A firm lends powered prosthetic hands to limb-fitting clinics. Amputees try one for a few weeks before they commit to their own, and between trials it stands on the clinic's desk and shows its grips. It needs a myoelectric hand, adult medium, right, with a desk stand that powers it, charges from USB-C and can open and close it without a patient.

Each digit must move by itself, and the thumb must serve both a pinch and a key grip. Borrowers knock fingers from behind, wrench them open and hang bags on them. A clinic must put an overloaded finger right with hand tools. Use is indoors and dry, with a wipe-down between loans.

The maker is a small precision machining shop. It can pay for six moulds at most, and one fitter builds each hand.

| Item | Target or limit |
|---|---|
| Volume | 250 a year |
| Cost to make, hand and stand | 2,800 euros |
| Mass, hand and stand with cells | 890 g at most |
| Wrist face to middle fingertip | 210 mm at most |
| Width across the knuckles | 95 mm at most |
| Stand footprint | 160 x 120 mm at most |
| Open hand to fist | 1.2 s at most |
| Load held on any fingertip pad | 1.7 kg |
| Key grip at the thumb pad | 26.5 N |
| Weight hung on the middle of one finger's first segment, power off | 25 kg |
| Overloaded finger back in use | 15 minutes |
| Supply | 7.4 V, two lithium cells outside the hand |
| Wrist (given) | bought quick-disconnect, 50 mm face, 35 mm plug, three M3 on a 21 mm circle, four poles, 5 A |

## Design

**What the loads ask of a finger**

The hung weight governs the structure. On the longest finger I need 42 mm between knuckle and middle joint, so 25 kg at its middle gives 245 N x 21 mm = 5.1 N m at the knuckle, with no current. The fingertip load governs the motor. The time limit then sets how fast that motor must run.

**Where the motors go**

Five independent digits mean five motors. A 13 mm coreless motor with gearhead and encoder is 47 mm long, which no first segment of 34.5 to 42 mm can hold. So the four finger motors lie side by side in the palm, under knuckles about 20 mm apart. One motor with a differential would be lighter, but the fingers would no longer move separately.

In line, motor, 7 mm gear plate and screw drive would need 47 + 7 + 51 = 105 mm below the nut's pin at the top of its stroke. The middle knuckle, 5 mm higher still, stands only 98.5 mm above the wrist face. I fold the drive: the motor points at the wrist, a 26 to 30 tooth spur pair turns the corner, and a lead screw runs back up on the palm side. All four actuators are the same, which serves the cost.

**From motor to fingertip**

At 2.5 A the motor gives 2.5 x 2.65 x 20 x 30/26 x 0.8 = 122 N mm on the screw. With a lead of 1 mm and some 35% efficiency it pulls 2π x 122 x 0.35 = 270 N. Below 50% the screw locks itself, so no brake is needed and a held grip costs no current.

The screw draws a nut up and down a reamed bore. A link 17.5 mm long joins the nut to a pin 7.5 mm in front of the knuckle and 11.7 mm above it. For the screw's pull the lever is shortest with the finger open, 9.4 mm, which leaves 2.5 N m. The nut travels 19.3 mm for 90°. At 26,500 rpm it moves at 19.1 mm/s, so a fist takes 1.0 s.

A second motor per finger for the middle joint is out of the question. A crossed stainless link from knuckle to outer segment bends that joint along. It costs force at the tip: with the finger open, the pad moves 134 mm for each radian at the knuckle, so it presses with 2,550/134 = 19.0 N.

**Knocks and wrenches**

A rigid link would send a knock on the finger's back straight into the screw. I split the link in two brass halves. They pull against a heel, but fold when pushed, and a spring at the middle joint straightens the finger again.

A finger wrenched open pulls the link instead, so something must break first, cheaply and within reach. With 25 kg on a straight finger the link, whose own line passes 9.23 mm from the knuckle, carries 5,150/9.23 = 558 N. The fuse is a plain 3 x 6 mm PEEK pin between link and nut, which batch tests must still show to part at 700 to 830 N. A full grip puts 276/14.1 = 20 MPa of shear on it. With the finger open the pin stands above the rubber palm, where pin pliers reach it.

The first segment is 1.5 mm stainless sheet, cut and bent into two cheeks with a bridge. Each knuckle runs on two 4 x 11 x 4 mm ball bearings. Index and little finger share one length, so three lengths serve four fingers.

**The thumb**

The palm is full, so the thumb's motor lies in the thumb. Its screw pushes with an estimated 235 N on a lever of at least 17.6 mm: 4.1 N m, which I rate at 3.9, against the 2.65 N m that the key grip asks. The swing of 68° between pinch and key grip is set by hand. A sixth motor would add mass and cost to a movement made only between tasks. A sprung cam with 30° flanks holds both ends, and a set screw adjusts the opposed end by 12°. A pleated rubber boot covers the root.

**Frame and skins**

Both chassis parts are milled from 7075, the shop's own trade. The main one carries the index and little knuckles. The middle two are separate, because their neighbours leave no room to insert the axles. Two M3 screws and two 3 mm dowels join main and rear chassis at the palm side, and a steel strip ties them at the back. With the arm hanging and the middle finger hooked, the load line falls within the thickness of the front wall.

There are fifteen nylon shapes, far beyond six moulds, so all are powder-printed PA12. Printing also allows undercuts and hooked lugs. Pivots never bear on finger nylon: a milled yoke with a bronze bush is bonded between the printed halves. The moulds go to the two rubber covers, the finger and thumb pads, and the ABS stand, which has 1.5° of draft and a straight pull. That makes five.

**Current, wires and stand**

The slip ring passes 5 A. Each digit has its own driver board, which chops the motor so that it takes 7.2 W at most. At 7.4 V that is 0.97 A in its lead, and 4.85 A for five. Flatter cells would have to give more, so the main board shares out 21 W, 3.3 A at the lowest voltage, and tightens three digits at a time. Four wires serve each digit: supply, ground and a two-wire bus. The finger leads are taped to the gear cover. The thumb's lead has a slack loop beside the swing axis. No wires run into the fingers.

Two 1,500 mAh cells lie flat on either side of the stand's wrist socket. A board behind the sloping panel charges them and plays the open and close signals. The floor is 1 mm aluminium, 32 g: 1.5 mm steel would stand steadier under a tall hand, but it weighs 141 g.

Motors, bearings, wrist, cells, pins and standard screws are bought.

**Building and mending**

Links, fingertips and actuators are built on the bench. Fingers go on the main chassis first, then each actuator slides in from the wrist side with two screws, and its PEEK pin last. The rear chassis takes wrist, board and thumb. The halves are joined, the leads plugged in, and the covers screwed on. The rubber is stretched over last and comes off first. The thumb's screw slides out with its bearings once one retaining ring is removed.

**Check against the brief**

- Mass: to be tested. The pieces add up to about 869 g. The aluminium floor weighs 141 x 2.7/7.85 x 1/1.5 = 32 g of that; with the steel one they would come to 869 - 32 + 141 = 978 g, 10% over. The 21 g in hand must also cover leads, solder and glue, so the product must be weighed, and the stand, light at its foot, tested for tipping.
- Length: met, about 186 of 210 mm. Width: met, 83 of 95 mm. Footprint: met, about 137 x 106 of 160 x 120 mm.
- Fist: 1.0 s at free speed, but 1.0 x 7.4/6.4 = 1.16 s with flat cells, before friction: to be tested. If friction takes more than the 0.04 s left, it needs a faster gear pair or a higher cut-off voltage.
- Fingertip load: to be tested. I work out 19.0 N against 16.7 N at the worst angle, but a screw efficiency of 31% instead of 35% would use up the margin. It takes the motor's peak; its continuous rating gives half.
- Key grip: to be tested. The estimated 3.9 N m stands against 2.65 N m, also above the continuous rating.
- 25 kg: to be tested. Knuckle bearings carry about 280 N each of a static 350 N. The 2.5 mm drive pin sees 279 x (5.25 - 0.9)/1.534 = 790 MPa, against a yield near 1,900. The fuse sees 558 N, 80% of its lowest parting load, so its creep must be tested. A straight finger also compresses the strip between the chassis with some 900 N; with pinned ends it buckles at π² x 193,000 x 1.406/76² = 464 N. Its end clamping must be worked out, or the strip thickened.
- Overload: to be tested. When the fuse parts, each knuckle bearing sees up to 280 x 830/558 = 416 N, over its static 350 N. That stays open: it needs a stronger bearing, or a fuse that parts below 697 N. At 830 N the drive pin sees 415 x (5.25 - 0.9)/1.534 = 1,180 MPa. A 2 mm pin would see 415 x (5.25 - 0.9)/0.785 = 2,300 MPa, over its yield. It would stay straight only if it then bore on the edges of the link's eye, which gives 415 x (5.25 - 1.8)/0.785 = 1,820 MPa, too close to rely on. The link's eye is 4.5 mm across to suit the thicker pin, and the folded half passes it with 1.2 mm to spare.
- Repair in 15 minutes, and knocks from behind: to be tested.
- Wrist: met, 50 mm face, 35 mm plug, three M3 on 21 mm. Supply: 7.4 V from two cells, but 4.85 A is within 3% of the slip ring's 5 A, so the drivers' tolerance must be worked out. Sharing out 3.3 A from flat cells, USB charging, the stand's open and close signals and wiping down: to be tested.
- Moulds: met, five of six.
- Cost at 250 a year: not costed, so 2,800 euros isn't shown; parts and hours must be priced. Repeated actuators, three finger lengths, printed nylon and the hand-set swing serve it.

Other weak spots remain. The spring alone opens roughly the last 44° of a finger, and the encoder cannot see a folded one. An empty hand's fingertips meet the palm before the full 87°. The back cover has only 0.9 mm of nylon round its wrist countersinks. The spring's margin over friction and that nylon's strength must be worked out before release.

design.py (build123d, millimetres) builds the pieces and their assembly, and ends with product, the parts list, where each made piece names the folder of its shop programs. Its other words: bodies: what moves as one, the first standing still; joins: how the copies of a body hold; joints: a tree, each at 0 in the pose drawn; stops: copies that meet at the end of a range; loops: pins that close a linkage; couples: gears, screws, belts and cables; followers: pushed along until they touch; springs: their two ends; order: each copy with the way it comes from, and how far; show: about six seconds of the product at work; slings: cloth or cord fast to two bodies; bends: pressed aside as the other moves; yearly: how many are made in a year; spec: the ratings, loads, sizes and flows of such a product; drives: what moves each axis; tools: tool points with their payload; harnesses: wires and cables with their ends, holds and runs, cut to length. Part 1 of 4:

FILE: design.py
import math
from collections import namedtuple
from functools import cache

from build123d import *


# The hand's frame has its origin in the wrist face, z toward the fingers, x toward the thumb and the palm at -y.
# Side profiles of the digits are (u, v): u toward the gripping side, v along the digit.
WRIST_HEIGHT = 41
WRIST_TURN = 30

# ---- Fingers: knuckle axis, fan and yaw, length of the first phalanx, flexion as set
Finger = namedtuple("Finger", "name at fan yaw size flex")
INDEX = Finger("index", (28, 5.5, 95.5), 1, -7, "short", -1)
MIDDLE = Finger("middle", (7.5, 10, 98.5), -3, 0, "long", 5)
RING = Finger("ring", (-13, 10, 96), -6.5, 0, "medium", 7)
LITTLE = Finger("little", (-33, 3, 89), -11, 7, "short", 2)
FINGERS = (INDEX, MIDDLE, RING, LITTLE)
PHALANX = {"short": 34.5, "medium": 38, "long": 42}
OPEN, SHUT = -3, 87
GROUND_PIN = (-5, 5.5)  # cross link on the knuckle
TIP_PIN = (5.3, 4.9)  # cross link on the outer phalanx
DRIVE_PIN = (7.5, 11.7)
PIN, PIN_PLAY, DRIVE_PIN_D, DRIVE_PIN_L, DRIVE_EYE = 2, 0.05, 2.5, 11.8, 2.25  # the drive pin must outlast the shear pin; the eye is the upper link's radius round it
SHEAR_PIN, SHEAR_PIN_L = 3, 6  # a plain PEEK pin, the finger's fuse: it lets go when the finger is forced open
PIN_TIGHT, SEAT_TIGHT, SLIP, NYLON_PLAY = 0.02, 0.01, 0.02, 0.3  # interference of dowels and of outer rings (N7); play of rings that slide or are bonded, and of sintered faces
SHEET, BEND_R, CROSS_BEND_R = 1.5, 1.5, 2.5
GAP_WIDE, GAP_WAIST = 10.8, 9
OVER_CHEEKS = GAP_WIDE + 2 * SHEET
JOGGLE = (5, 8.5)  # from each pivot
CHEEK_R, LOBE_R, CHEEK_BACK = 4.2, 2.5, -3.3
BRIDGE, BRIDGE_U = (9.5, 16), -5  # below the middle joint; its inner face
CROSS_EYE, CROSS_WIDE, CROSS_SET, CROSS_LOW, CROSS_HIGH = 2.3, 2.5, 2.6, (12.8, 16.8), (10.2, 14.2)  # the joggles, from each eye
CROSS_BELLY, CROSS_SCOOP = 7, 6.2  # the scoop, so far below the upper eye, passes the return spring
UPPER_LINK, LOWER_LINK, LINK_EYES, LINK_WIDE, LINK_FOLD = 6.5, 11, (2, 2.2, 2.4), 3, 115
FORK_WIDE, FORK_LONG, FORK_GAP, TONGUE, FORK_DEEP, EYE_WIDE = 5, 4.2, 2.1, 2, 2.8, 3.6
LINK_RIDGE = (-6, 4.5, 0.8)  # across both sides of the lower link: place, width over both, crest
KNEE, HEEL_SLOPE = 0.5, 30  # the fold pin stands past dead centre, where a heel on the tongue holds it
AXLE, AXLE_HEAD, AXLE_HEAD_H, AXLE_KEY, AXLE_KEY_DEEP = 4, 5, 1.2, 2, 1.5
AXLE_L, SHIM = OVER_CHEEKS + 0.2, (AXLE, 8, 0.3)  # the screw seats on the end of the axle, so that cheeks, shims and bearings keep 0.2 of end play
AXLE_THREAD, AXLE_SCREW_L, AXLE_MOUTH, AXLE_HOLE = 2, 4.2, (2.2, 1.5), 5.9
BUSH_D, BUSH_BORE, FINGER_BUSH_L, THUMB_BUSH_L = 5, AXLE + 0.04, GAP_WIDE - 0.2, 9.7
NYLON_HUB, NYLON_SEAT, REAMING, GLUE_GAP = (7.4, 9.4), PIN - 0.06, 0.04, 0.1  # the seat of the thumb tip's pin is drawn as sintered, and reamed so much wider
YOKE_WIDE, YOKE_EARS, YOKE_HUB, YOKE_BOSS, YOKE_SLOT = 8.3, 10, 4.4, 3.1, 2
YOKE_TANG, YOKE_EAR = (16.6, -2.2, 1.4), (5.6, -0.4, 2.6)  # along, toward the pad, radius: the tang is bonded between the nylon halves
AXLE_SLOT, BOLT_SLOT, TONGUE_SLOT = (1, 0.5), (1.5, 1.1), (2.05, 3.2)  # width, depth
POST_WIDE, POST_R, POST_BACK, POST_BACK_R, POST_SLOT, POST_BORE = 8.6, 6.3, -12.5, 4, 2, 10
POST_SLOT_FLOOR = ((7, 1.2), (-14, 3.2))
DECK, LEDGE, WALL_U = -5, -15.3, 6.7
TONGUE_U, TONGUE_END, TONGUE_WIDE, KNUCKLE_SCREW = 3, -10.4, 10.6, (3.1, -8.2)  # the screws pass on both sides of the drive link
KEEL_U, KEEL_END = -4.5, -6.7  # under the bearings a loose knuckle is let into the deck
B694, MR85, B686, B686_OPEN = (4, 5.6, 11, 4, 0.4), (5, 5.8, 8, 2.5, 0.2), (6, 8.2, 13, 5), (6, 8.2, 13, 3.5, 0.4)  # bore, inner ring, outside, width, depth of the raceway
BEARING_WAY = (B694[2] + 0.6, POST_WIDE / 2 + B694[3] + 0.8)  # a trough in the deck on each side of a fixed post: diameter, reach
THRUST, PUSH_WASHER = (5, 10, 4), (6.2, 7.9, 0.5)  # bore, outside, height. The washer leads a push on the finger's back from the screw's collar into the radial bearing's outer ring, past its balls
COIL_WIRE, COIL_R, COIL_TURNS, COIL_PITCH, COIL_LEGS, COIL_LEAN, COIL_PRELOAD = 0.7, 3.15, 9, 0.72, (14, 4.5), 6.3, 100  # 24 N mm and 700 MPa open, 46 N mm and 1370 MPa shut
COIL_ROOM = (7.5, 3.7, 4.6)  # in the yoke: width, u, v
FAIRING_SLOT = (1.6, 7.5)  # width, and length from the drive pin
FAIRING_RIBS = (15.4, 2.1, 0.8)  # across the channel, up to the bridge: first, pitch, width and height
FAIRING_PEG = 2.6
# along, back, front, half width
TIP_LEAN, TIP_LENGTH, LITTLE_SHORTER, TIP_HOOD = 19.5, 47.5, 12, 0.9
TIP_END = [(26, -10.2, 3.7, 6.3), (31, -7.6, 4.9, 6.1), (36, -6.3, 5.2, 5.9), (42, -5, 4.9, 5.6)]
TIP_ROOT = [(-4, -5.5, 1, 5.5), (2, -8.4, 3, 6.6), (8, -9.4, 2.6, 7), (13, -10.1, 2.5, 7), (18, -10.8, 3.1, 6.8), (22, -11.1, 2.6, 6.6)]
LITTLE_ROOT = [(-4, -5.5, 1, 5.5), (2, -8.4, 3, 6.5), (7, -9.8, 2.8, 6.7), (10.5, -10.6, 2.7, 6.6)]
TIP_CREASE = (27.5, -10.3, 1.3)  # across the back of the end joint: along, back, radius
PAD_LINE = [(26.5, 9), (27.2, 3), (29.5, 0, 2.5), (50, 0.7), (50, 9)]
PAD_KEY, PAD_KEY_WIDE = [(33, 1), (31.5, -2.6), (40.5, -2.2), (39, 1)], 5  # dovetail between the halves
TIP_SCREWS, TIP_SCREW_SEAT = [(43.4, -1.8), (27, -6.3)], 1.7

# ---- Finger actuators, z from the chassis face under each finger
PLATE_V, PLATE_T, PLATE_R, PLATE_NOSE, MOTOR_SUNK = -56, 7, 7.2, 5.8, 3
MODULE, PINION_TEETH, WHEEL_TEETH, BACKLASH, GEAR_WIDE, GEAR_GAP = 0.4, 26, 30, 0.04, 2.5, 0.5
GEAR_V = -PLATE_T - GEAR_GAP - GEAR_WIDE
NUT_U = 10.5
MOTOR_U = NUT_U - MODULE * (PINION_TEETH + WHEEL_TEETH) / 2
MOTOR_D, GEARHEAD_L, ENCODER_L, MOTOR_SHAFT, MOTOR_PILOT, MOTOR_SCREW = 13, 14, 2, 3, 5, 4.75
FINGER_MOTOR_L, THUMB_MOTOR_L = GEARHEAD_L + 31 + ENCODER_L, GEARHEAD_L + 28 + ENCODER_L
FINGER_BOARD_TOP, THUMB_BOARD_TOP = 41, 34  # above the motor's face, where the covers have room for the boards
SHAFT_FLAT, HEAD_SUNK = 1.2, 1.7
WHEEL_SEAT, WHEEL_FLAT, WHEEL_NUT = 3, 1.25, (3, 5.5, 1.5)  # the nut's thread, flats and height
POCKET_D, POCKET_DEEP = 13.3, FINGER_MOTOR_L - MOTOR_SUNK + 0.4
PLATE_SCREW, PLATE_WAY = (5.8, 5), 6.5  # the screw lies between the two gears, which its head passes
NUT_D, NUT_TOP, NUT_FOOT, NUT_SLOT, NUT_SLOT_FLOOR, NUT_MOUTH, NUT_BORE = 7, 2.8, -26.4, 3.2, -2.6, 0.6, 4.2
NUT_FLANGE, FLANGE_BORE, NUT_PLAY = (7.6, 5.5), 7.8, 0.08  # the flange meets the step of the bore when the finger is open; the play leaves room for the hard coat
INSERT_THREAD, INSERT_HEAD, INSERT_RELIEF, INSERT_L, INSERT_HOLE, INSERT_FLATS = (6, 0.5), 2, (5.3, 1.1), 3.7, 5.3, 7  # the bronze insert that runs on the screw
SCREW_D, LEAD, SCREW_THREAD, SCREW_RELIEF, SCREW_PLAY, BEARING_PROUD, END_PLAY = 4, 1, (4.2, 28.8), 2.65, 0.06, 1, 0.1  # the play comes off the screw's flanks
COLLAR_D, SCREW_COLLAR = 7.6, (BEARING_PROUD + PUSH_WASHER[2] + END_PLAY, 2.6)
DRIVER_SIZE, DRIVER_T, DRIVER_SEAT, DRIVER_PINS_Y, DRIVER_PLUG_Y, MOTOR_PIN_PITCH = (11, 25), 0.8, 6.8, 10.5, -9.4, 1.27

# ---- Main chassis
ARCH_X, ARCH_R = 25, 220  # the knuckle row, the covers' edges and the ribs fall toward the little finger on this arc
DECK_UNDER, BEAM_UNDER, BEAM_BACK = 87.3, 76.5, 8
FLANK, RIB_IN, RIB_R, FRONT_U, CRADLE_U, SEAT_HALF = 7.3, 7.8, (6, 4), 15.5, 2.6, 7.6
DECK_PLAN = [(39, -1, 2.5), (39, 15.5, 14), (20, 22.6, 25), (-2, 24.3, 60), (-26, 22, 30), (-43, 14, 11), (-43, -3.5, 2.5)]
FLUTES, FLUTE_WIDE = [(18, 2, 79.5), (-2, 2.2, 79.5), (-20.2, 0.5, 74.5)], 6.4  # x, y, floor
# A screw in the floor of each flute locks a lug of the back cover or the palm shell in a window below it
LOCK_Y, LOCK_L, WINDOW, WINDOW_WIDE, COVER_LUG = -1.5, 12, (6, 16.4), 4.8, 4.4  # windows and lugs
LITTLE_STEP = [(-50, 20), (-18, 20), (-18, 71, 2.6), (-50, 62.5)]
LINK_X, LINK_Y, LINK_Z = -1, 18.5, (5.5, 81.5)
WALL_SCREW_X, WALL_SCREW_Z = 0.5, (48, 55)
WALL_DOWELS, WALL_DOWEL, DOWEL_HOLE = [(WALL_SCREW_X + side * 11.5, 51.5) for side in (-1, 1)], (3, 8), 4.4  # they take the sideways moment, 710 N each at 25 kg

# ---- Rear chassis and main board
WRIST_D, PLUG_D, WRIST_PCD = 50, 35, 21
FLANGE_R, FLANGE_T, BASE_T, COAX_D = 22.5, 2.5, 5, 10
WRIST_COUNTERBORE = (6.4, 2)  # diameter and depth, for ISO 4762 M3 heads
WALL_X, WALL_Y, WALL_HEAD, WALL_HEAD_HALF = (-9, 6), (-14, -9.5), (43, 59), 14.8
BLOCK_X, BLOCK_BACK, BLOCK_TOP = 19, -9.5, 16.5
BOARD_Z, BOARD_T, BOARD_SCREWS = 9, 1, [(-19.5, 3.3), (19.5, 3.3)]
BOARD_PLAN = [(-23.5, -8.5, 3), (-3, -8.5, 1), (-3, 3.5, 2), (3, 3.5, 2), (3, -8.5, 1), (23.5, -8.5, 3), (23.5, 17.8, 12), (-23.5, 17.8, 12)]
BOARD_REST = (12, 14)
BOARD_PLUGS = {"J1": (-17, 8.2), "J2": (13.2, 7.8), "J3": (13.2, 13.2), "J4": (-5.5, 13.2), "J5": (-13.5, 13.2), "J6": (7.8, -5), "J7": (15.6, -4.6), "J8": (3.8, 11, 180)}
COVER_SCREWS, COVER_BOSS = [(-9, 6.3), (9, 6.3)], 6.3  # the bosses keep 0.9 of nylon round the countersinks
TRAY_PLAN = [(25.6, -4.9, 8.6), (27, 6.2, 7.8), (10.9, 10.6, 7.7), (-5.7, 10.6, 7.7), (-20.7, 3.7, 8), (-19.4, -7.4, 8.8), (-9, -11.5, -2), (16.6, -11.5, -2)]
TRAY_WALL, TRAY_PLAY, TRAY_CUP, TRAY_SCREWS, TIE_AT = 1.1, 1, 8.4, [(-6.5, 24.5), (3.5, 24.5)], (14, -6, 24)

# ---- Thumb. Bracket profiles are (r, z) from the swing axis
# Its starting position is set in the controller, without a second adjuster
SWING_AT, OPPOSED, SWING = (15.6, -20.6), -79, 68
TRUNNION, WISHBONE_ROOT, THUMB_LINK_ROOT = (17, 12.6), (-0.5, 25), (7.8, 19)
THUMB_LEAN, THUMB_FLEX, THUMB_LENGTH, THUMB_AXIS_U = 36, 40, 72, 1.5
HORN_PIN, THUMB_TIP_PIN, SHELL_SCREW, SPINE_SCREW, SHELL_PEG = (16.8, -55), (8.3, 8.6), (16.5, -43.5), (-8.8, -31.5), (2, -46)
FRAME_HALF, FRAME_FOOT, FRAME_FLOOR, FRAME_WINDOW, FRAME_WEB, FRAME_TOP = 8, -65, -52, 6.7, (-6.7, -4.9), 8.9  # the foot meets the bracket's eyes when the thumb is open
EAR, HORN = (4.95, 6.35), (2.1, 4.5)  # inner and outer face
HUB_R, HUB_Z, BOLT_D, BOLT_THREAD, BOLT_RELIEF, LUG_R, LUG_TOP = 6.5, (17, 31), 7, 5, 1.2, 4.5, 6
TRUNNION_D, BRACKET_GAP, THUMB_SCREW_D, THUMB_SCREW_L = 10, 8.6, 6, 23.5
THUMB_SEAT, SEAT_RING, RING_GROOVE, RING_GAP = 10, (11.8, 13.6, 0.4), 0.5, 2.5  # the screw slides out with its bearings once the ring is picked out, and bares the motor's screws
THUMB_BEARINGS = THUMB_SEAT - B686_OPEN[3] - B686[3]
STOP_R, STOP_ANGLE, STOP_PIN, STOP_RIM, STOP_T = 8.1, 108, 3, 9, 5
ALIGN, ALIGN_ANGLE, ALIGN_R, ALIGN_SCREW, ALIGN_LUG = 12, 14, 7.8, (2.5, 5), (0.9, 4.8)  # a set screw moves the opposed end from the pinch grip to the tripod grip
KEY_PORT, KEY_REACH = 3.4, 17  # with the thumb held as for the pinch grip, a key reaches that screw through a port in the crease between boot and palm cover
CAM_Z, CAM_R, CAM_SLOPE, CAM_RIDGE, CAM_RIDGE_R, NOTCH_R = (15, 16.8), 5.3, 30, 1.6, 6.3, 6.6
CAM_ANGLE, CAM_PIN_R, CAM_PIN, CAM_EAR = 40, 8, (2.5, 14), 2.5  # the cam slides on two opposed pins
CAM_LIFT = CAM_RIDGE_R * math.sin(math.radians(ALIGN)) * math.tan(math.radians(CAM_SLOPE))  # the ridge rides on its notch's flank, and turns the bracket against the stop
BLOCK_FRONT = -15.5
CAM_WIRE, CAM_SPRING_D, CAM_SPRING_FREE, CAM_COILS = 1.4, 10.4, 11.8, 2  # 75 to 110 N and 940 MPa: the greased cam holds about 0.4 N m in the key grip and 0.5 opposed
WISHBONE_GAP, WISHBONE_ARM, WISHBONE_STEM, WISHBONE_R, WISHBONE_CROTCH = 13.2, 1.8, 4, 2.5, 10
MAGNET_AT, REED_AT = (3.5, 21), (17.5, -10.2)
SHELL_WALL, SHELL_END, SHELL_BARB, SHELL_SEAM = 1.1, -49.8, 0.5, (-45.6, -45.1)
SHELL_TAB = (9, (-44.5, -41), 3, 0.6)  # a U-shaped slit by the cuff: u, from and to, width of tab and slit
LEAD_D, LEAD_CLAMP = 1.9, (1, -56.5)
SHELL_ROWS = [(-55, -10.2, 13.8, 11.4), (-48, -10.7, 14.6, 11.8), (-42, -11, 14.8, 11.6), (-34, -10.8, 14.4, 11.1), (-26, -9.9, 14.2, 10.6), (-18, -8.7, 13.8, 10.3), (-9, -7.4, 12.8, 10), (0, -6.8, 11, 9.5), (7, -6, 10, 8.6)]
VENTS, VENT_LEAN = [(-21.5, 1.5), (-26, 2.6), (-30.8, 2.8), (-35.6, 2.8), (-40.4, 2.6), (-44.6, 1.5)], 30  # place, width
THUMB_TIP_ROWS = [(4, -5.6, 9.5, 7.8), (8, -5.6, 11.8, 8.6), (14, -5, 11.4, 8.9), (20, -4.7, 9.2, 8.3), (27, -4.2, 6, 6.8)]
THUMB_TIP_LENGTH, THUMB_TIP_SCREWS = 32, [(0.6, 21.5), (-1.8, 9.5)]
THUMB_PAD_LINE = [(15, 11.5), (8, 13, 4), (3.8, 19, 4), (3.2, 25, 2), (-6, 31), (-6, 35), (15, 35)]
THUMB_PAD_KEY = [(7.5, 16), (3.6, 12.8), (0.8, 18), (5.6, 18.6)]
# The boot's sections: top (r, z), bottom (r, z), half width
BOOT_ROWS = [(-21, 45, -21, 9, 11), (-13, 50.5, -13, 3.5, 18.5), (-6, 52, -6, 0, 21), (0, 51, 1, -3, 20.5), (5, 48, 7, -5.5, 18.8), (9, 45.6, 13.5, -5.6, 17),
             (12.2, 44, 20.4, -2.2, 15.6), (14.8, 43.2, 26.6, 4.4, 14.8), (17, 42.7, 33, 11.2, 14.2), (18.8, 42.3, 38.6, 18.7, 13.6), (20.2, 41.9, 43, 25.3, 13)]
BOOT_CREASES = [(3, 3), (3.67, 3), (4.33, 3), (5, 3), (5.83, 3), (6.67, 2.6), (7.5, 2), (8.33, 1.3), (9, 1.1)]  # fractional row, and depth on the flanks, which unfold as the thumb swings
BOOT_WALL, CUFF, CUFF_STRETCH = 1.5, -47, 0.3

# ---- Palm: height, little side, thumb side, front, back, fullness in front and behind, hollow of the palm, fall of the front toward the thumb
PALM_ROWS = [(0, -23, 22.5, -20, 24.2, 2.1, 2.1, 0, 0), (7, -28, 27, -22, 24.8, 2.4, 2.3, 0, 0), (14, -32.3, 32, -22.8, 25, 2.7, 2.4, 0, 0), (26, -35.7, 36.8, -23, 25, 3.2, 2.5, 0, 0.5),
             (40, -38.8, 39.5, -22.5, 25, 4, 2.6, 0.3, 1.8), (55, -41.2, 39.8, -20.8, 24.8, 4.8, 2.6, 2.4, 3), (71, -43.2, 39.5, -18.6, 24.4, 5.2, 2.5, 4.6, 3.2),
             (77, -43.4, 39.4, -17.2, 24.1, 5.2, 2.5, 5.4, 3), (81, -43.4, 39.3, -14.6, 24, 5.2, 2.5, 6.4, 2.6), (86, -43.4, 39.2, -9, 23.8, 4.8, 2.5, 5, 2), (96, -43.4, 39.2, -8, 23.6, 4.8, 2.5, 5, 2)]
THENAR = [(0, 0), (14, 0), (34, 5), (52, 5.5), (74, 0), (96, 0)]  # the corner gives way to the thumb in the key grip
PALM_MID, PALM_WALL, BACK_WALL = 2, 2, 1.6
PALM_FOOT, PALM_LIP, BAND = 3, 80.5, (4.2, 15)
BACK_SEAM = [(8.5, BAND[1], 4), (5.5, 60, 100), (5.5, 100)]  # y, z
PALM_SHELL_T, PALM_SHELL_Z, PALM_SHELL_SCREWS = 1.4, (8, 77.5), [(-6.5, BLOCK_FRONT, 12.5), (-6.5, WALL_Y[0], 39)]  # the hard shell under the rubber
THUMB_WAY = [(-3, 0), (50, 0), (50, 40), (33.5, 40), (33.5, 51, 9), (4, 51, 2), (4, 58.5, 3), (-3, 58.5, 3)]  # x, z of its opening for the thumb and the chassis screws
BEAD_Y, BEAD_Z, BEAD_IN = (3.6, 9.5), (40, 77), (1.7, 3.2)  # the rubber's long edges hook behind the palm shell and tuck under the back cover
BACK_RIDGES = (44, 132)  # below the outer knuckles, round the back from the thumb's side
GROOVES = [(71.5, 2), (66, 2), (60.7, 2), (55.4, 2), (50.2, 2), (44.8, 91), (39, 97)]  # height, start round the front from the thumb's side
GROOVE_R, GROOVE_DEEP = 1.4, 0.9
SWITCH_Z, SWITCH_SIZE, SWITCH_Y, SWITCH_TAIL = 59, (17, 26), 23.9, (3.8, 52)

# ---- Stand
FOOT_H, FLOOR_T, STAND_EDGE, STAND_TOP, STAND_WALL, NECK_R, DRAFT = 3, 1, 15, 38.5, 2.4, 26, 1.5
STAND_COVE = STAND_WALL / 2  # inside, between rim and top
STAND_PLAN = [(-70, -68, 13), (70, -68, 13), (60, 38, 40), (-60, 38, 40)]
STAND_FLARE = [(0, 0), (0.04, 0.05), (0.25, 0.13), (0.5, 0.25), (0.75, 0.47), (0.92, 0.76), (1, 1)]  # way from rim to neck, rise
SOCKET_D, SOCKET_Z, SOCKET_FLOOR, SOCKET_PCD, CUP_FLOOR = 42, (-24, -4), -20.1, 30, 2.8
FLOOR_SCREWS = [(x, y) for side in (-1, 1) for x, y in ((side * 60, -56), (side * 44, 18))]
FEET = [(x, y) for side in (-1, 1) for x, y in ((side * 48, -56), (side * 33, 26))]
CELL_SIZE, CELL_AT, CELL_PAD_T = (34, 51.5, 8), (40, -19), 1
PANEL_AT, PANEL_TILT, PANEL_SIZE, PANEL_R, PANEL_T = (0, -55, 21.3), 16, (45, 13), 4, 3.5
PANEL_BOARD_DROP, PANEL_BOARD_T, PANEL_SCREWS = 7, 1.6, [(-6, -2), (5, -2)]
PANEL_BOARD_PLAN = [(-21, -6, 2), (21, -6, 2), (23.5, 27, 2), (-23.5, 27, 2)]
PANEL_POSTS = [(-19, 25), (19, 25)]  # they back the board while its plugs are pushed in
PANEL_PLUGS = {"J1": (-6.25, 22.6), "BT1": (-19.8, 22.6), "BT2": (12.3, 22.6), "J3": (4, 16.6), "J4": (16, 16.6)}
USB_AT, LAMP_AT, BUTTON_AT = (-15, 2), (11, 2), (15.5, 2)
USB_SIZE, USB_STAKES = (8.94, 3.26), (4.8, 4.3)  # USB Type-C receptacle shell, and the pitch of its four soldered stakes

CUT, KEEP = Mode.SUBTRACT, Mode.INTERSECT
UP = (Align.CENTER, Align.CENTER, Align.MIN)
DOWN = (Align.CENTER, Align.CENTER, Align.MAX)
SIDE = Plane((0, 0, 0), x_dir=(0, -1, 0), z_dir=(-1, 0, 0))


# ======== Plane geometry and linkages

def turned(p, angle):
    """(u, v) after flexing by the angle."""
    c, s = math.cos(math.radians(angle)), math.sin(math.radians(angle))
    return p[0] * c + p[1] * s, p[1] * c - p[0] * s


def polar(r, angle, centre=(0, 0)):
    return centre[0] + r * math.cos(math.radians(angle)), centre[1] + r * math.sin(math.radians(angle))


def heading(a, b):
    return math.degrees(math.atan2(b[0] - a[0], b[1] - a[1]))


def meet(a, ra, b, rb):
    """The joint of two links that hang on a and b."""
    d = math.dist(a, b)
    u, v = turned((0, ra), heading(a, b) - math.degrees(math.acos((ra * ra + d * d - rb * rb) / (2 * ra * d))))
    return a[0] + u, a[1] + v


def cross_length(length):
    return round(math.dist(GROUND_PIN, turned((TIP_PIN[0], length + TIP_PIN[1]), OPEN)), 1)


def nut_height(flex):
    """v of the shear pin at a knuckle angle."""
    u, v = turned(DRIVE_PIN, flex)
    return v - math.sqrt((UPPER_LINK + LOWER_LINK) ** 2 - (NUT_U - u) ** 2)


def on_bracket(p):
    """(r, z) of a point (u, v) of the open thumb."""
    u, v = turned((p[0] - THUMB_AXIS_U, p[1] + THUMB_LENGTH), -THUMB_LEAN)
    return TRUNNION[0] - u, TRUNNION[1] + v


NUT_STOP = round(nut_height(OPEN) + NUT_FOOT + NUT_FLANGE[1] - PLATE_V, 2)
WISHBONE_TOP = on_bracket(HORN_PIN)
THUMB_LINK_TOP = on_bracket(turned(THUMB_TIP_PIN, THUMB_LEAN))
WISHBONE_L = math.dist(WISHBONE_ROOT, WISHBONE_TOP)
THUMB_LINK_L = math.dist(THUMB_LINK_ROOT, THUMB_LINK_TOP)


def uv(p, x=0):
    return Pos(x, -p[0], p[1])


def fanned(f):
    return Pos(*f.at) * Rot(0, f.fan, 0)


def knuckle_frame(f):
    return fanned(f) * Rot(0, 0, f.yaw)


def xz(f, x, v):
    p = (fanned(f) * Pos(x, 0, v)).position
    return p.X, p.Z


SWING_FRAME = Pos(*SWING_AT) * Rot(0, 0, OPPOSED - 90)
CAM_FRAME = Pos(*SWING_AT) * Rot(0, 0, CAM_ANGLE)
LOCK_LEANS = [(a.fan + b.fan) / 2 for a, b in zip(FINGERS, FINGERS[1:])]  # the windows lie between the fanned motors; their screws lean half as much, to pass down the flutes
LOCKS = [Pos(x, LOCK_Y, floor) * Rot(0, lean, 0) for (x, _, floor), lean in zip(FLUTES, LOCK_LEANS)]
LOCK_SCREWS = [lock * Pos(0, 0, -8) * Rot(0, -lean / 2, 0) * Pos(0, 0, 7.8) for lock, lean in zip(LOCKS, LOCK_LEANS)]
THUMB_ON_BRACKET = Pos(0, *on_bracket((0, 0))) * Rot(-THUMB_LEAN, 0, 0)
ALIGN_FRAME = Rot(0, 0, STOP_ANGLE - OPPOSED + 90 + ALIGN_ANGLE) * Pos(ALIGN_R, 0, HUB_Z[0] + STOP_T / 2)
PORT_FRAME = Pos((SWING_FRAME * ALIGN_FRAME * Pos(0, KEY_REACH)).position)
PANEL_FRAME = Pos(*PANEL_AT) * Rot(PANEL_TILT, 0, 0)


# ======== Sketches and bodies that many pieces use

def closed(turns):
    """A face from corners, each one point or the three of an arc."""
    edges = []
    for here, after in zip(turns, turns[1:] + turns[:1]):
        if len(here) == 3:
            edges.append(Edge.make_three_point_arc(*here))
        if (after[0] - here[-1]).length > 1e-6:
            edges.append(Edge.make_line(here[-1], after[0]))
    face = Face(Wire(edges))
    return face if face.normal_at().Z > 0 else -face


def outline(*corners):
    """A polygon of corners (x, y), or (x, y, radius) where they are rounded."""
    points, turns = [Vector(*c[:2]) for c in corners], []
    for k, (p, corner) in enumerate(zip(points, corners)):
        a, b = (points[k - 1] - p).normalized(), (points[(k + 1) % len(points)] - p).normalized()
        r, half = (*corner, 0)[2], math.radians(a.get_angle(b)) / 2
        turns.append([p + a * (r / math.tan(half)), p + (a + b).normalized() * (r / math.sin(half) - r), p + b * (r / math.tan(half))] if r else [p])
    return closed(turns)


def wrap(*circles):
    """The outline of a band laid anticlockwise round circles (x, y, r); it passes inside those with a negative radius."""
    normals = [math.degrees(math.atan2(b[1] - a[1], b[0] - a[0]) - math.acos((a[2] - b[2]) / math.dist(a[:2], b[:2]))) for a, b in zip(circles, circles[1:] + circles[:1])]
    turns = []
    for k, (x, y, r) in enumerate(circles):
        sweep_angle = (normals[k] - normals[k - 1]) % 360 - 360 * (r < 0)
        turns.append([Vector(*polar(r, normals[k - 1] + sweep_angle * t, (x, y))) for t in ((0, 0.5, 1) if r else (0,))])
    return closed(turns)


def strip(line, radius=BEND_R):
    """The edge view of sheet that is bent along a centre line."""
    points, sides = [Vector(*p) for p in line], {1: [], -1: []}
    ways = [(b - a).normalized() for a, b in zip(points, points[1:])]
    for p, a, b in zip(points, ways[:1] + ways, ways + ways[-1:]):
        mitre, bend = Vector(0, 0, 1).cross(a + b) * (SHEET / 2 / (1 + a.dot(b))), a.cross(b).Z
        for side, corners in sides.items():
            q = p + mitre * side
            corners.append((q.X, q.Y, 0 if abs(bend) < 1e-9 else radius + SHEET * (bend * side < 0)))
    return outline(*sides[-1], *sides[1][::-1])


def across(x):
    """The side plane at x; it extrudes toward -x."""
    return SIDE.offset(-x)


def facing(y):
    """The plane (x, z) at y; it extrudes toward the palm."""
    return Plane.XZ.offset(-y)


def block(x, y, z):
    return Solid.make_box(*(abs(b - a) for a, b in (x, y, z)), Plane((min(x), min(y), min(z))))


def rod(d, start, end):
    way = Vector(end) - Vector(start)
    return Solid.make_cylinder(d / 2, way.length, Plane(start, z_dir=way))


def cross_hole(d, p, x=(-20, 20)):
    return rod(d, (x[0], -p[0], p[1]), (x[1], -p[0], p[1]))


def under_arch(height):
    """All that lies below the arch of that height."""
    return rod(2 * ARCH_R, (ARCH_X, -70, height - ARCH_R), (ARCH_X, 70, height - ARCH_R)).rotate(Axis((ARCH_X, 0, height - ARCH_R), (0, 1, 0)), 135)


def between(rows, at):
    """The row at a place between the given ones, on smooth curves that never overshoot."""
    k = max([0] + [i for i, row in enumerate(rows[:-1]) if row[0] <= at])
    h = rows[k + 1][0] - rows[k][0]
    t, out = (at - rows[k][0]) / h, []
    for c in range(1, len(rows[0])):
        rates = [(rows[i + 1][c] - rows[i][c]) / (rows[i + 1][0] - rows[i][0]) for i in (max(k - 1, 0), k, min(k + 1, len(rows) - 2))]
        p, q = (2 * a * b / (a + b) if a * b > 0 else 0 for a, b in zip(rates, rates[1:]))
        out.append((1 + 2 * t) * (1 - t) ** 2 * rows[k][c] + t * (1 - t) ** 2 * h * p + t * t * (3 - 2 * t) * rows[k + 1][c] + t * t * (t - 1) * h * q)
    return out


def oval(angle, fullness):
    """A point of the unit superellipse."""
    c, s = polar(1, angle)
    r = (abs(c) ** fullness + abs(s) ** fullness) ** (-1 / fullness)
    return r * c, r * s


def skin(rings):
    """A smooth solid through rings of points."""
    return Solid.make_loft([Wire([Edge.make_spline([Vector(p) for p in ring], periodic=True, parameters=list(range(len(ring) + 1)))]) for ring in rings])


def digit(rows, tip=None, fullness=2.6, wall=0, mid=None):
    """A finger-like body through rows (v, back, front, half width), domed from the last row to the tip."""
    first, last = rows[0][0], rows[-1][0]
    count = round((last - first) / 2)
    stations = [(first + (last - first) * k / count, 1) for k in range(count + 1)]
    if tip:
        stations += [(last + (tip - last) * math.sin(math.radians(a)), math.cos(math.radians(a))) for a in (17, 34, 51, 68, 84)]
    rings = []
    for v, size in stations:
        back, front, half = between(rows, min(v, last))
        centre = (back + front) / 2 if mid is None else mid
        points = [oval(a, 2 + (fullness - 2) * size) for a in range(-45, 315, 18)]
        rings.append([(c * (half - wall) * size, -centre - s * size * ((front - centre if s > 0 else centre - back) - wall), v) for c, s in points])
    return skin(rings)


def gear_outline(teeth):
    """Involute teeth, 20 degrees, the first on +x."""
    pitch = MODULE * teeth / 2
    base, root, top = pitch * math.cos(math.radians(20)), pitch - 1.25 * MODULE, pitch + MODULE
    involute = lambda r: math.tan(math.acos(min(base / r, 1))) - math.acos(min(base / r, 1))
    half = lambda r: math.degrees((math.pi * MODULE / 2 - BACKLASH) / (2 * pitch) + involute(pitch) - involute(r))
    return closed([[Vector(*polar(r, 360 * k / teeth + side * half(r))) for r in (root, pitch, top)[::-side]] for k in range(teeth) for side in (-1, 1)])


# ======== Fingers

def cheek_outline(length, stretch=0):
    """The side of a first phalanx; stretch is what each joggle takes up in the flat."""
    top = length + 2 * stretch
    return wrap((0, 0, CHEEK_R), (CHEEK_R + 1.5, 7.3, -1.5), (DRIVE_PIN[0], DRIVE_PIN[1] + stretch, LOBE_R), (0, top, CHEEK_R), (CHEEK_BACK - 3, top - 4.5, -3), (CHEEK_BACK - 3, 4.5, -3))


def cheek_line(length, out=SHEET / 2):
    wide, waist = GAP_WIDE / 2 + out, GAP_WAIST / 2 + out
    return [(wide, -8), (wide, JOGGLE[0]), (waist, JOGGLE[1]), (waist, length - JOGGLE[1]), (wide, length - JOGGLE[0]), (wide, length + 8)]


def bridge_peg(length, d):
    v = length - sum(BRIDGE) / 2
    return rod(d, (0, -BRIDGE_U, v), (0, SHEET + NYLON_PLAY - BRIDGE_U, v))


def make_first_phalanx(length):
    inner, outer, top = GAP_WAIST / 2, GAP_WAIST / 2 + SHEET, -CHEEK_BACK - 1
    with BuildPart() as phalanx:
        extrude(Plane.XZ * strip(cheek_line(length)), 12, both=True)
        extrude(SIDE * cheek_outline(length), 12, both=True, mode=KEEP)
        mirror(about=Plane.YZ)
        bridge = outline((inner, top), (outer, top), (outer, SHEET - BRIDGE_U, BEND_R + SHEET), (-outer, SHEET - BRIDGE_U, BEND_R + SHEET), (-outer, top), (-inner, top), (-inner, -BRIDGE_U, BEND_R), (inner, -BRIDGE_U, BEND_R))
        extrude(Plane.XY.offset(length - BRIDGE[1]) * bridge, BRIDGE[1] - BRIDGE[0])
        add([cross_hole(AXLE, (0, 0)), cross_hole(AXLE, (0, length)), cross_hole(DRIVE_PIN_D - PIN_TIGHT, DRIVE_PIN), bridge_peg(length, FAIRING_PEG)], mode=CUT)
    return phalanx.part


def make_fairing(length):
    rows = [(-7, -11, 22, 8.6), (0, -10.5, 22, 9.1), (7, -9.2, 22, 8.9), (14, -8.3, 22, 8), (length - 13, -7.9, 22, 7.3), (length - 8, -8, 22, 7.8), (length - 3, -8.6, 22, 8.2), (length + 7, -9, 22, 8)]
    room = SHEET + NYLON_PLAY / 2
    channel, waist, back = cheek_line(length, room), GAP_WAIST / 2 + room, room - BRIDGE_U
    ear = CHEEK_R + 0.4
    with BuildPart() as fairing:
        add(digit(rows, fullness=3.4, mid=-1))
        extrude(SIDE * wrap((0, 0, ear), (ear + 1.5, 7, -1.5), (DRIVE_PIN[0] - 0.7, DRIVE_PIN[1], LOBE_R + 0.2), (0, length, ear), (-ear - 2, length - 4, -2), (-12, length - 7, 0), (-12, 18, 0), (-ear - 12, 1, -12)), 12, both=True, mode=KEEP)
        with BuildPart(mode=CUT):  # room for the steel phalanx, which goes in from the front
            extrude(facing(ear + 1.2) * outline(*channel, *[(-x, v) for x, v in channel[::-1]]), 20)
            add(block((-9, 9), (-CHEEK_BACK, 9), (JOGGLE[0], length - JOGGLE[0])), mode=CUT)
            extrude(outline((waist, 0), (waist, back, BEND_R + SHEET), (-waist, back, BEND_R + SHEET), (-waist, 0)), length)
        first, pitch, rib = FAIRING_RIBS
        with BuildSketch(facing(back)):
            with Locations(*[(0, first + k * pitch) for k in range(math.ceil((length - BRIDGE[1] - rib - first) / pitch))]):
                Rectangle(GAP_WAIST - NYLON_PLAY, rib)
        extrude(amount=rib)
        add(bridge_peg(length, FAIRING_PEG - NYLON_PLAY))
        notch = POST_WIDE / 2 + 0.5
        extrude(Plane.XZ * outline((notch, -8), (notch, 14.5, 3.5), (-notch, 14.5, 3.5), (-notch, -8)), -14, mode=CUT)
        add([cross_hole(AXLE_HEAD + NYLON_PLAY, (0, v)) for v in (0, length)], mode=CUT)
        (u, v), (wide, long) = DRIVE_PIN, FAIRING_SLOT
        extrude(SIDE * wrap((u, v, wide / 2), (u - long / 5, v + long, wide / 2)), 12, both=True, mode=CUT)
    return fairing.part


def cross_line(length):
    span = cross_length(length)
    return [(0, -4), (0, CROSS_LOW[0]), (CROSS_SET, CROSS_LOW[1]), (CROSS_SET, span - CROSS_HIGH[1]), (0, span - CROSS_HIGH[0]), (0, span + 4)]


def cross_outline(span, stretch=0):
    """Widest through the joggles, where the pull bends it."""
    top, neck, belly, scoop = span + 2 * stretch, CROSS_WIDE / 2 + 3, CROSS_BELLY / 2 - 3, COIL_ROOM[1]
    side = [(neck, 3.4, -3), (neck, CROSS_LOW[0] - 1.6, -3), (belly, CROSS_LOW[1] + stretch / 2, 3), (belly, top - CROSS_HIGH[1] - stretch, 3)]
    return wrap((0, 0, CROSS_EYE), *side, (0, top, CROSS_EYE), (-scoop, top - CROSS_SCOOP, -scoop), *[(-u, v, r) for u, v, r in side[::-1]])


def make_cross_link(length):
    span = cross_length(length)
    with BuildPart() as link:
        extrude(Plane.XZ * strip(cross_line(length), CROSS_BEND_R), 4, both=True)
        extrude(SIDE * cross_outline(span), 6, both=True, mode=KEEP)
        add([cross_hole(PIN + 2 * PIN_PLAY, (0, v)) for v in (0, span)], mode=CUT)
    return link.part


def along_tip(points, shorter=0):
    """Points (along, toward the pad) of the outer phalanx as (u, v)."""
    return [(*turned((p[1], p[0] - shorter), TIP_LEAN), *p[2:]) for p in points]


@cache
def outer_skin(shorter):
    rows = (LITTLE_ROOT if shorter else TIP_ROOT) + [(s - shorter, *rest) for s, *rest in TIP_END]
    return digit(rows, TIP_LENGTH - shorter).rotate(Axis.X, TIP_LEAN)


def half_holes(places, side):
    """For thread-forming screws 1.6 across two halves: seats for the heads in one half, pilots in the other."""
    if side < 0:
        return [hole for p in places for hole in (cross_hole(1.7, p), cross_hole(3.2, p, (side * TIP_SCREW_SEAT, side * 12)))]
    return [cross_hole(1.25, p, (-side, side * 3.9)) for p in places]


def yoke_outline(grow=0):
    end, mid, r = YOKE_TANG
    tang = along_tip([(end - 5, 2.4, grow - 2.1), (end, mid, r + grow), (4.2, mid - r - 2.1, grow - 2.1)])
    return wrap((0, 0, YOKE_HUB + grow), (*TIP_PIN, YOKE_BOSS + grow), *tang)


def ear_outline(grow=0):
    return wrap((0, 0, YOKE_HUB + grow), *along_tip([(*YOKE_EAR[:2], YOKE_EAR[2] + grow)]))


def yoke_slot_floor():
    behind_eye = turned(TIP_PIN, -TIP_LEAN)[0] - CROSS_EYE - 0.25
    return along_tip([(0, behind_eye), (12, behind_eye)])


def make_tip_yoke():
    """The root of an outer phalanx: it carries the joint's bush and the cross link's pin."""
    wide, u, v = COIL_ROOM
    with BuildPart() as yoke:
        extrude(SIDE * yoke_outline(), YOKE_WIDE / 2, both=True)
        extrude(SIDE * ear_outline(), YOKE_EARS / 2, both=True)
        extrude(facing(-u) * outline((-wide / 2, -9), (wide / 2, -9), (wide / 2, v, 1.6), (-wide / 2, v, 1.6)), -12, mode=CUT)
        extrude(SIDE * outline(*yoke_slot_floor(), (12, 12), (12, -9), (0, -9)), YOKE_SLOT / 2, both=True, mode=CUT)
        add([cross_hole(BUSH_D, (0, 0)), cross_hole(PIN - PIN_TIGHT, TIP_PIN)], mode=CUT)
    return yoke.part


def bush_profile(length):
    bore, r, half = BUSH_BORE / 2, (BUSH_D + PIN_TIGHT) / 2, length / 2
    return [(bore, -half), (r, -half), (r, half - 0.3), (r - 0.1, half), (bore, half)]


def make_bush(length):
    return turned_piece(bush_profile(length))


@cache
def outer_phalanx(shorter):
    lug, leg = YOKE_WIDE / 2, -COIL_R
    with BuildPart() as phalanx:
        add(outer_skin(shorter))
        for x in (-lug, lug + 6):  # room for the cheeks
            extrude(across(x) * wrap((0, 0, CHEEK_R + 1), (-8.5, -9, 0), (14, -9, 0), (14, 13, 0), (5, 6, 3.2)), 6, mode=CUT)
        add(block((-9, 9), (-12, 12), (-9, TIP_HOOD)), mode=CUT)
        add(cross_hole(2 * TIP_CREASE[2], along_tip([TIP_CREASE], shorter)[0]), mode=CUT)
        # socket for the yoke, and room for the return spring's leg
        extrude(SIDE * yoke_outline(GLUE_GAP), lug, both=True, mode=CUT)
        extrude(SIDE * ear_outline(GLUE_GAP), YOKE_EARS / 2 + GLUE_GAP, both=True, mode=CUT)
        extrude(SIDE * outline((0, 0), (0, COIL_LEGS[1] + 1), (leg - 0.05, COIL_LEGS[1] + 1), (leg - 0.5, 0)), lug, both=True, mode=CUT)
        extrude(SIDE * outline(*along_tip(PAD_LINE, shorter)), 9, both=True, mode=CUT)
        extrude(SIDE * outline(*along_tip(PAD_KEY, shorter)), PAD_KEY_WIDE / 2, both=True, mode=CUT)
    return phalanx.part


def make_outer_phalanx(side, shorter=0):
    with BuildPart() as half:
        add(outer_phalanx(shorter))
        add(block((0, side * 12), (-40, 20), (-10, 60)), mode=KEEP)
        add(half_holes(along_tip(TIP_SCREWS, shorter), side), mode=CUT)
    return half.part


def make_finger_pad():
    with BuildPart() as pad:
        add(outer_skin(0))
        extrude(SIDE * outline(*along_tip(PAD_LINE)), 9, both=True, mode=KEEP)
        extrude(SIDE * outline(*along_tip(PAD_KEY)), PAD_KEY_WIDE / 2, both=True)
    return pad.part


def heel(along, pin=(0, 0)):
    """A point of the sloping face on which the tongue's heel stops in the fork."""
    return polar(along, HEEL_SLOPE, polar(LINK_EYES[1], HEEL_SLOPE + 90, pin))


def back_stop(along, pin):
    """A point of the face on which the tongue's straight back lies when the link is folded."""
    return polar(along, 270 - LINK_FOLD, polar(LINK_EYES[1], 180 - LINK_FOLD, pin))


def make_upper_link():
    """The forked half of the folding link; it hangs from the drive pin."""
    pin, floor, r = (KNEE, -UPPER_LINK), FORK_DEEP - UPPER_LINK, LINK_EYES[0]
    with BuildPart() as link:
        extrude(SIDE * wrap((0, 0, r), (*pin, r)), FORK_WIDE / 2, both=True)
        add([block((side * EYE_WIDE / 2, side * 4), (-3, 3), (FORK_LONG - UPPER_LINK, 3)) for side in (-1, 1)], mode=CUT)
        add(cross_hole(2 * DRIVE_EYE, (0, 0), (-EYE_WIDE / 2, EYE_WIDE / 2)))  # only the eye is wider, as the folded lower link passes close to the fork
        add(block((-FORK_GAP / 2, FORK_GAP / 2), (-3, 3), (-UPPER_LINK - 3, floor)), mode=CUT)
        extrude(SIDE * outline(heel(0, pin), (3, floor - 1), heel(5, pin)), FORK_GAP / 2, both=True, mode=CUT)
        extrude(SIDE * outline(back_stop(0, pin), back_stop(5, pin), (-3, floor - 1)), FORK_GAP / 2, both=True, mode=CUT)
        add([cross_hole(DRIVE_PIN_D + PIN_PLAY, (0, 0)), cross_hole(PIN - SEAT_TIGHT, pin)], mode=CUT)
    return link.part


def make_lower_link():
    pin, r, (at, over, crest) = (-KNEE, -LOWER_LINK), LINK_EYES[1], LINK_RIDGE
    foot = (crest + over - LINK_WIDE) / 2
    half = [(LINK_WIDE / 2, -15), (LINK_WIDE / 2, at - foot), (over / 2, at - crest / 2), (over / 2, at + crest / 2), (LINK_WIDE / 2, at + foot), (LINK_WIDE / 2, 5)]
    with BuildPart() as link:
        extrude(SIDE * wrap((0, 0, r), (-r - 3.1, -6.5, -3.1), (*pin, LINK_EYES[2]), (4.1, -5.6, -3.1), (0, 0, r), (*heel(3.4), 0)), 3, both=True)
        extrude(Plane.XZ * outline(*half, *[(-x, v) for x, v in half[::-1]]), 5, both=True, mode=KEEP)
        for x in (TONGUE / 2 + 1, -TONGUE / 2):  # the shoulders fall away behind, clear of the folded fork
            extrude(across(x) * outline((3, -r), (3, 5), (-3, 5), (-3, -r - 2), (0.5, -r)), 1, mode=CUT)
        add([cross_hole(PIN + PIN_PLAY, (0, 0)), cross_hole(SHEAR_PIN + PIN_PLAY, pin)], mode=CUT)
    return link.part


def turned_piece(profile):
    with BuildPart() as piece:
        with BuildSketch(Plane.XZ):
            add(outline(*profile))
        revolve()
    return piece.part


def axle_head_profile():
    """(r, z) from the face under the head."""
    return [(0, AXLE_HEAD_H), (AXLE_HEAD / 2 - 0.5, AXLE_HEAD_H), (AXLE_HEAD / 2, AXLE_HEAD_H - 0.4), (AXLE_HEAD / 2, 0)]


def axle_profile():
    r = AXLE / 2 - 0.005
    return axle_head_profile() + [(r, 0), (r, 0.3 - AXLE_L), (r - 0.2, -AXLE_L), (0, -AXLE_L)]


def make_axle():
    with BuildPart() as axle:
        revolve(Plane.XZ * outline(*axle_profile()))
        with BuildSketch(Plane.XY.offset(AXLE_HEAD_H)):
            RegularPolygon(AXLE_KEY / 2, 6, major_radius=False)
        extrude(amount=-AXLE_KEY_DEEP, mode=CUT)
        with Locations((0, 0, AXLE_HEAD_H)):
            Hole(AXLE_KEY / 2, AXLE_KEY_DEEP + 0.3)
        with Locations(Pos(0, 0, -AXLE_L) * Rot(180, 0, 0)):
            CounterBoreHole(AXLE_THREAD / 2, AXLE_MOUTH[0] / 2, AXLE_MOUTH[1], AXLE_HOLE)
    return axle.part


def axle_screw_profile():
    r = AXLE_THREAD / 2
    return axle_head_profile() + [(r, 0), (r, 0.25 - AXLE_SCREW_L), (r - 0.25, -AXLE_SCREW_L), (0, -AXLE_SCREW_L)]


def make_axle_screw():
    with BuildPart() as screw:
        revolve(Plane.XZ * outline(*axle_screw_profile()))
        with Locations((0, 0, AXLE_HEAD_H)):
            Box(AXLE_HEAD + 1, *AXLE_SLOT, align=DOWN, mode=CUT)
    return screw.part


def make_return_spring():
    half = COIL_TURNS * COIL_PITCH / 2
    with BuildPart() as spring:
        with BuildSketch(SIDE):
            Circle(COIL_R + COIL_WIRE / 2 + 0.01)
            Circle(COIL_R - COIL_WIRE / 2 - 0.01, mode=CUT)
        extrude(amount=half + COIL_WIRE / 2 + 0.01, both=True)
        add([rod(COIL_WIRE, (-half, COIL_R, 0), (-half, COIL_R, -COIL_LEGS[0])), rod(COIL_WIRE, (half, COIL_R, 0), (half, COIL_R, COIL_LEGS[1]))])
    return spring.part

def knuckle_post():
    half = POST_WIDE / 2
    with BuildPart() as post:
        extrude(SIDE * outline((POST_R, DECK), (POST_R, 3.7, POST_R), (-6.3, 10.8, 3.8), (POST_BACK, 2, 12), (POST_BACK, DECK)), half, both=True)
        extrude(outline((-half, -9), (half, -9), (half, -POST_BACK, POST_BACK_R), (-half, -POST_BACK, POST_BACK_R)), 15, both=True, mode=KEEP)
        extrude(SIDE * outline(*POST_SLOT_FLOOR, (POST_SLOT_FLOOR[1][0], 15), (POST_SLOT_FLOOR[0][0], 15)), POST_SLOT / 2, both=True, mode=CUT)
        add(cross_hole(PIN - PIN_TIGHT, GROUND_PIN), mode=CUT)
    return post.part


def bearing_seats():
    """What is bored out of a post: a seat on each side of a shoulder, and the bearings' way in."""
    seat, way, reach = (B694[2] - SEAT_TIGHT) / 2, BEARING_WAY[0] / 2, BEARING_WAY[1]
    side = [(POST_BORE / 2, POST_SLOT / 2), (seat, POST_SLOT / 2), (seat, POST_WIDE / 2), (way, POST_WIDE / 2), (way, reach), (0, reach)]
    return turned_piece([(r, -z) for r, z in side[::-1]] + side).rotate(Axis.Z, 180).rotate(Axis.Y, 90)


def tongue_outline(end, play=0):
    half = [(TONGUE_WIDE / 2 + play, end - play, 1.6), (TONGUE_WIDE / 2 + play, DECK + play), (POST_WIDE / 2, DECK + play), (POST_WIDE / 2, DECK + 1.5)]
    return outline(*half, *[(-x, *rest) for x, *rest in half[::-1]])


def make_knuckle():
    with BuildPart() as knuckle:
        add(knuckle_post())
        extrude(facing(-TONGUE_U) * tongue_outline(TONGUE_END), WALL_U - TONGUE_U)
        extrude(facing(-KEEL_U) * tongue_outline(KEEL_END), TONGUE_U - KEEL_U)
        add(bearing_seats(), mode=CUT)
        with Locations(facing(-WALL_U)):
            with Locations(*[(side * KNUCKLE_SCREW[0], KNUCKLE_SCREW[1]) for side in (-1, 1)]):
                CounterBoreHole(0.85, 1.6, HEAD_SUNK, 4)
    return knuckle.part


# ======== Finger actuators

def nut_profile():
    r, flange, step = (NUT_D - NUT_PLAY) / 2, NUT_FLANGE[0] / 2, NUT_FOOT + NUT_FLANGE[1]
    return [(0, NUT_FOOT), (flange, NUT_FOOT), (flange, step), (r, step), (r, NUT_TOP - 0.8), (r - 0.8, NUT_TOP), (0, NUT_TOP)]


def make_screw_nut():
    with BuildPart() as nut:
        revolve(Plane.XZ * outline(*nut_profile()))
        with Locations(Pos(0, 0, NUT_FOOT) * Rot(180, 0, 0)):
            CounterBoreHole(NUT_BORE / 2, INSERT_THREAD[0] / 2, INSERT_HOLE, NUT_SLOT_FLOOR + 0.2 - NUT_FOOT)
        with Locations((0, 0, NUT_TOP)):
            Box(NUT_SLOT, NUT_D + 1, NUT_TOP - NUT_SLOT_FLOOR, align=DOWN, mode=CUT)
        mouth = NUT_SLOT / 2 + NUT_MOUTH
        extrude(Plane.XZ * outline((-mouth, NUT_TOP), (0, NUT_TOP - mouth), (mouth, NUT_TOP)), NUT_D, both=True, mode=CUT)
        add(cross_hole(SHEAR_PIN - PIN_TIGHT, (0, 0)), mode=CUT)
    return nut.part


def insert_profile():
    """(r, z) from the nut's foot."""
    head, r, (relief, neck) = NUT_FLANGE[0] / 2, INSERT_THREAD[0] / 2, INSERT_RELIEF
    return [(0, -INSERT_HEAD), (head - 0.3, -INSERT_HEAD), (head, 0.3 - INSERT_HEAD), (head, 0), (relief / 2, 0), (relief / 2, neck), (r, neck), (r, INSERT_L - 0.3), (r - 0.3, INSERT_L), (0, INSERT_L)]


def make_nut_insert():
    with BuildPart() as insert:
        revolve(Plane.XZ * outline(*insert_profile()))
        Box(INSERT_FLATS, 9, 9, mode=KEEP)  # flats for a spanner
        Hole(SCREW_D / 2)
    return insert.part


def make_push_washer():
    return make_ring(*PUSH_WASHER)


def lead_screw_profile():
    """A stud for the wheel and its nut, a journal that slips through both bearings, a collar, and the thread beyond its relief."""
    stud, journal, pilot, collar, relief, r = WHEEL_SEAT / 2 - 0.005, MR85[0] / 2 - 0.005, PUSH_WASHER[0] / 2 - 0.1, COLLAR_D / 2, SCREW_RELIEF / 2, SCREW_D / 2
    end, shoulder, (under, over), (start, top) = GEAR_V - WHEEL_NUT[2] - 0.5, GEAR_V + GEAR_WIDE, SCREW_COLLAR, SCREW_THREAD
    return [(0, end), (stud - 0.3, end), (stud, end + 0.3), (stud, shoulder), (journal, shoulder), (journal, under - 0.4), (pilot, under - 0.4), (pilot, under),
            (collar, under), (collar, over), (relief, over), (relief, start), (r, start), (r, top - 0.6), (r - 0.6, top), (0, top)]


def make_lead_screw():
    with BuildPart() as screw:
        revolve(Plane.XZ * outline(*lead_screw_profile()))
        add(block((WHEEL_FLAT - 0.01, 2), (-2, 2), (GEAR_V - 3, GEAR_V + GEAR_WIDE)), mode=CUT)
    return screw.part


def make_gear(teeth, bore, flat):
    with BuildPart() as gear:
        extrude(gear_outline(teeth), GEAR_WIDE)
        with BuildSketch():
            Circle(bore / 2)
            split(bisect_by=Plane.YZ.offset(flat), keep=Keep.BOTTOM)
        extrude(amount=GEAR_WIDE, mode=CUT)
    return gear.part


def make_screw_wheel():
    return make_gear(WHEEL_TEETH, WHEEL_SEAT, WHEEL_FLAT)


def make_pinion():
    return make_gear(PINION_TEETH, MOTOR_SHAFT, SHAFT_FLAT)


def make_gear_plate():
    with BuildPart() as plate:
        extrude(outline((-PLATE_R, PLATE_R - MOTOR_U, 6), (-PLATE_R, -NUT_U + 1.5, 6), (-PLATE_NOSE + 0.8, -NUT_U - PLATE_NOSE, 5), (PLATE_NOSE - 0.8, -NUT_U - PLATE_NOSE, 5), (PLATE_R, -NUT_U + 1.5, 6), (PLATE_R, PLATE_R - MOTOR_U, 6)), -PLATE_T)
        add([block((-9, 9), (-CRADLE_U, 9), (-MOTOR_SUNK, 0)), rod(POCKET_D, (0, -MOTOR_U, -MOTOR_SUNK), (0, -MOTOR_U, 0))], mode=CUT)
        with Locations((0, -NUT_U)):  # the radial bearing stands proud, as the pilot in the nut's bore
            CounterBoreHole(PLATE_WAY / 2, (MR85[2] - SEAT_TIGHT) / 2, MR85[3] - BEARING_PROUD)
            Cone(MR85[2] / 2 - 0.1, MR85[2] / 2 + 0.3, 0.4, align=DOWN, mode=CUT)
        with Locations(Plane.XY.offset(-PLATE_T).rotated((180, 0, 0))):
            with Locations((0, NUT_U)):
                Hole(THRUST[1] / 2 + 0.1, THRUST[2] - GEAR_GAP)
            with Locations((0, MOTOR_U)):
                Hole(MOTOR_PILOT / 2)
            with Locations((-MOTOR_SCREW, MOTOR_U), (MOTOR_SCREW, MOTOR_U)):
                CounterBoreHole(0.9, 1.6, HEAD_SUNK)
            with Locations((-PLATE_SCREW[0], PLATE_SCREW[1]), PLATE_SCREW):
                CounterBoreHole(0.9, 1.6, HEAD_SUNK)
    return plate.part


def make_gearmotor(length, board_top):
    """Coreless motor between a two-stage planetary gearhead and an encoder cap, whose flexible strip ends in six pins."""
    pins = board_top - 0.5 - DRIVER_SIZE[1] / 2 + DRIVER_PINS_Y
    with BuildPart() as motor:
        Cylinder(MOTOR_D / 2, length, align=UP)
        chamfer(motor.edges().filter_by(GeomType.CIRCLE), 0.6)
        Cylinder(MOTOR_PILOT / 2 - 0.01, 0.6, align=DOWN)
        for seam in (GEARHEAD_L, length - ENCODER_L):
            revolve(Plane.XZ * outline((6.2, seam), (7, seam - 0.4), (7, seam + 0.4)), mode=CUT)
        add([block((-4, 4), (4, DRIVER_SEAT), (z - 1.5, z + 1.5)) for z in (pins, board_top - 19)] + [block((-2, 2), (5, 6.6), (pins, length - 1))])
        add([rod(0.5, ((k - 2.5) * MOTOR_PIN_PITCH, 6, pins), ((k - 2.5) * MOTOR_PIN_PITCH, DRIVER_SEAT + DRIVER_T + 0.4, pins)) for k in range(6)])
        add(rod(MOTOR_SHAFT + 0.06, (0, 0, -1), (0, 0, 5)), mode=CUT)
        add([rod(1.6, (side * MOTOR_SCREW, 0, 0), (side * MOTOR_SCREW, 0, 4.5)) for side in (-1, 1)], mode=CUT)
    return motor.part


def make_finger_shaft():
    r, end = MOTOR_SHAFT / 2 - 0.015, GEAR_V + MOTOR_SUNK
    with BuildPart() as shaft:
        revolve(Plane.XZ * outline((0, 5), (r, 5), (r, end + 0.3), (r - 0.2, end), (0, end)))
        add(block((SHAFT_FLAT - 0.015, 2), (-2, 2), (end, end + GEAR_WIDE)), mode=CUT)
    return shaft.part


def make_thumb_shaft():
    with BuildPart() as shaft:
        add(rod(MOTOR_SHAFT, (0, 0, 5), (0, 0, -6)))
        add([block((-2, 2), (side, side * 2), (-7, -2)) for side in (-1, 1)], mode=CUT)  # driving tongue
    return shaft.part


def make_actuator_board():
    with BuildPart() as board:
        with BuildSketch():
            RectangleRounded(*DRIVER_SIZE, 1)
            with Locations((0, DRIVER_PINS_Y)):
                with GridLocations(MOTOR_PIN_PITCH, 1, 6, 1):
                    Circle(0.325, mode=CUT)
        extrude(amount=DRIVER_T)
    return board.part


# ======== Chassis

def lock_outline(wide):
    """A window under a flute, or the lug in it, which the screw draws up against the window's top."""
    return wrap((0, -WINDOW[0] - wide / 2, wide / 2), (0, WINDOW_WIDE / 2 - WINDOW[1], wide / 2))


def lock_pilot(screw):
    return screw * rod(1.55, (0, 0, 0), (0, 0, -WINDOW[1]))


def nut_rib(f, side):
    rib = outline((side * FLANK, -6), (side * FLANK, -FRONT_U, RIB_R[0]), (-side * RIB_IN, -FRONT_U, RIB_R[1]), (-side * RIB_IN, -6))
    return fanned(f) * Pos(0, 0, PLATE_V) * Solid.extrude(rib, (0, 0, LEDGE - PLATE_V))
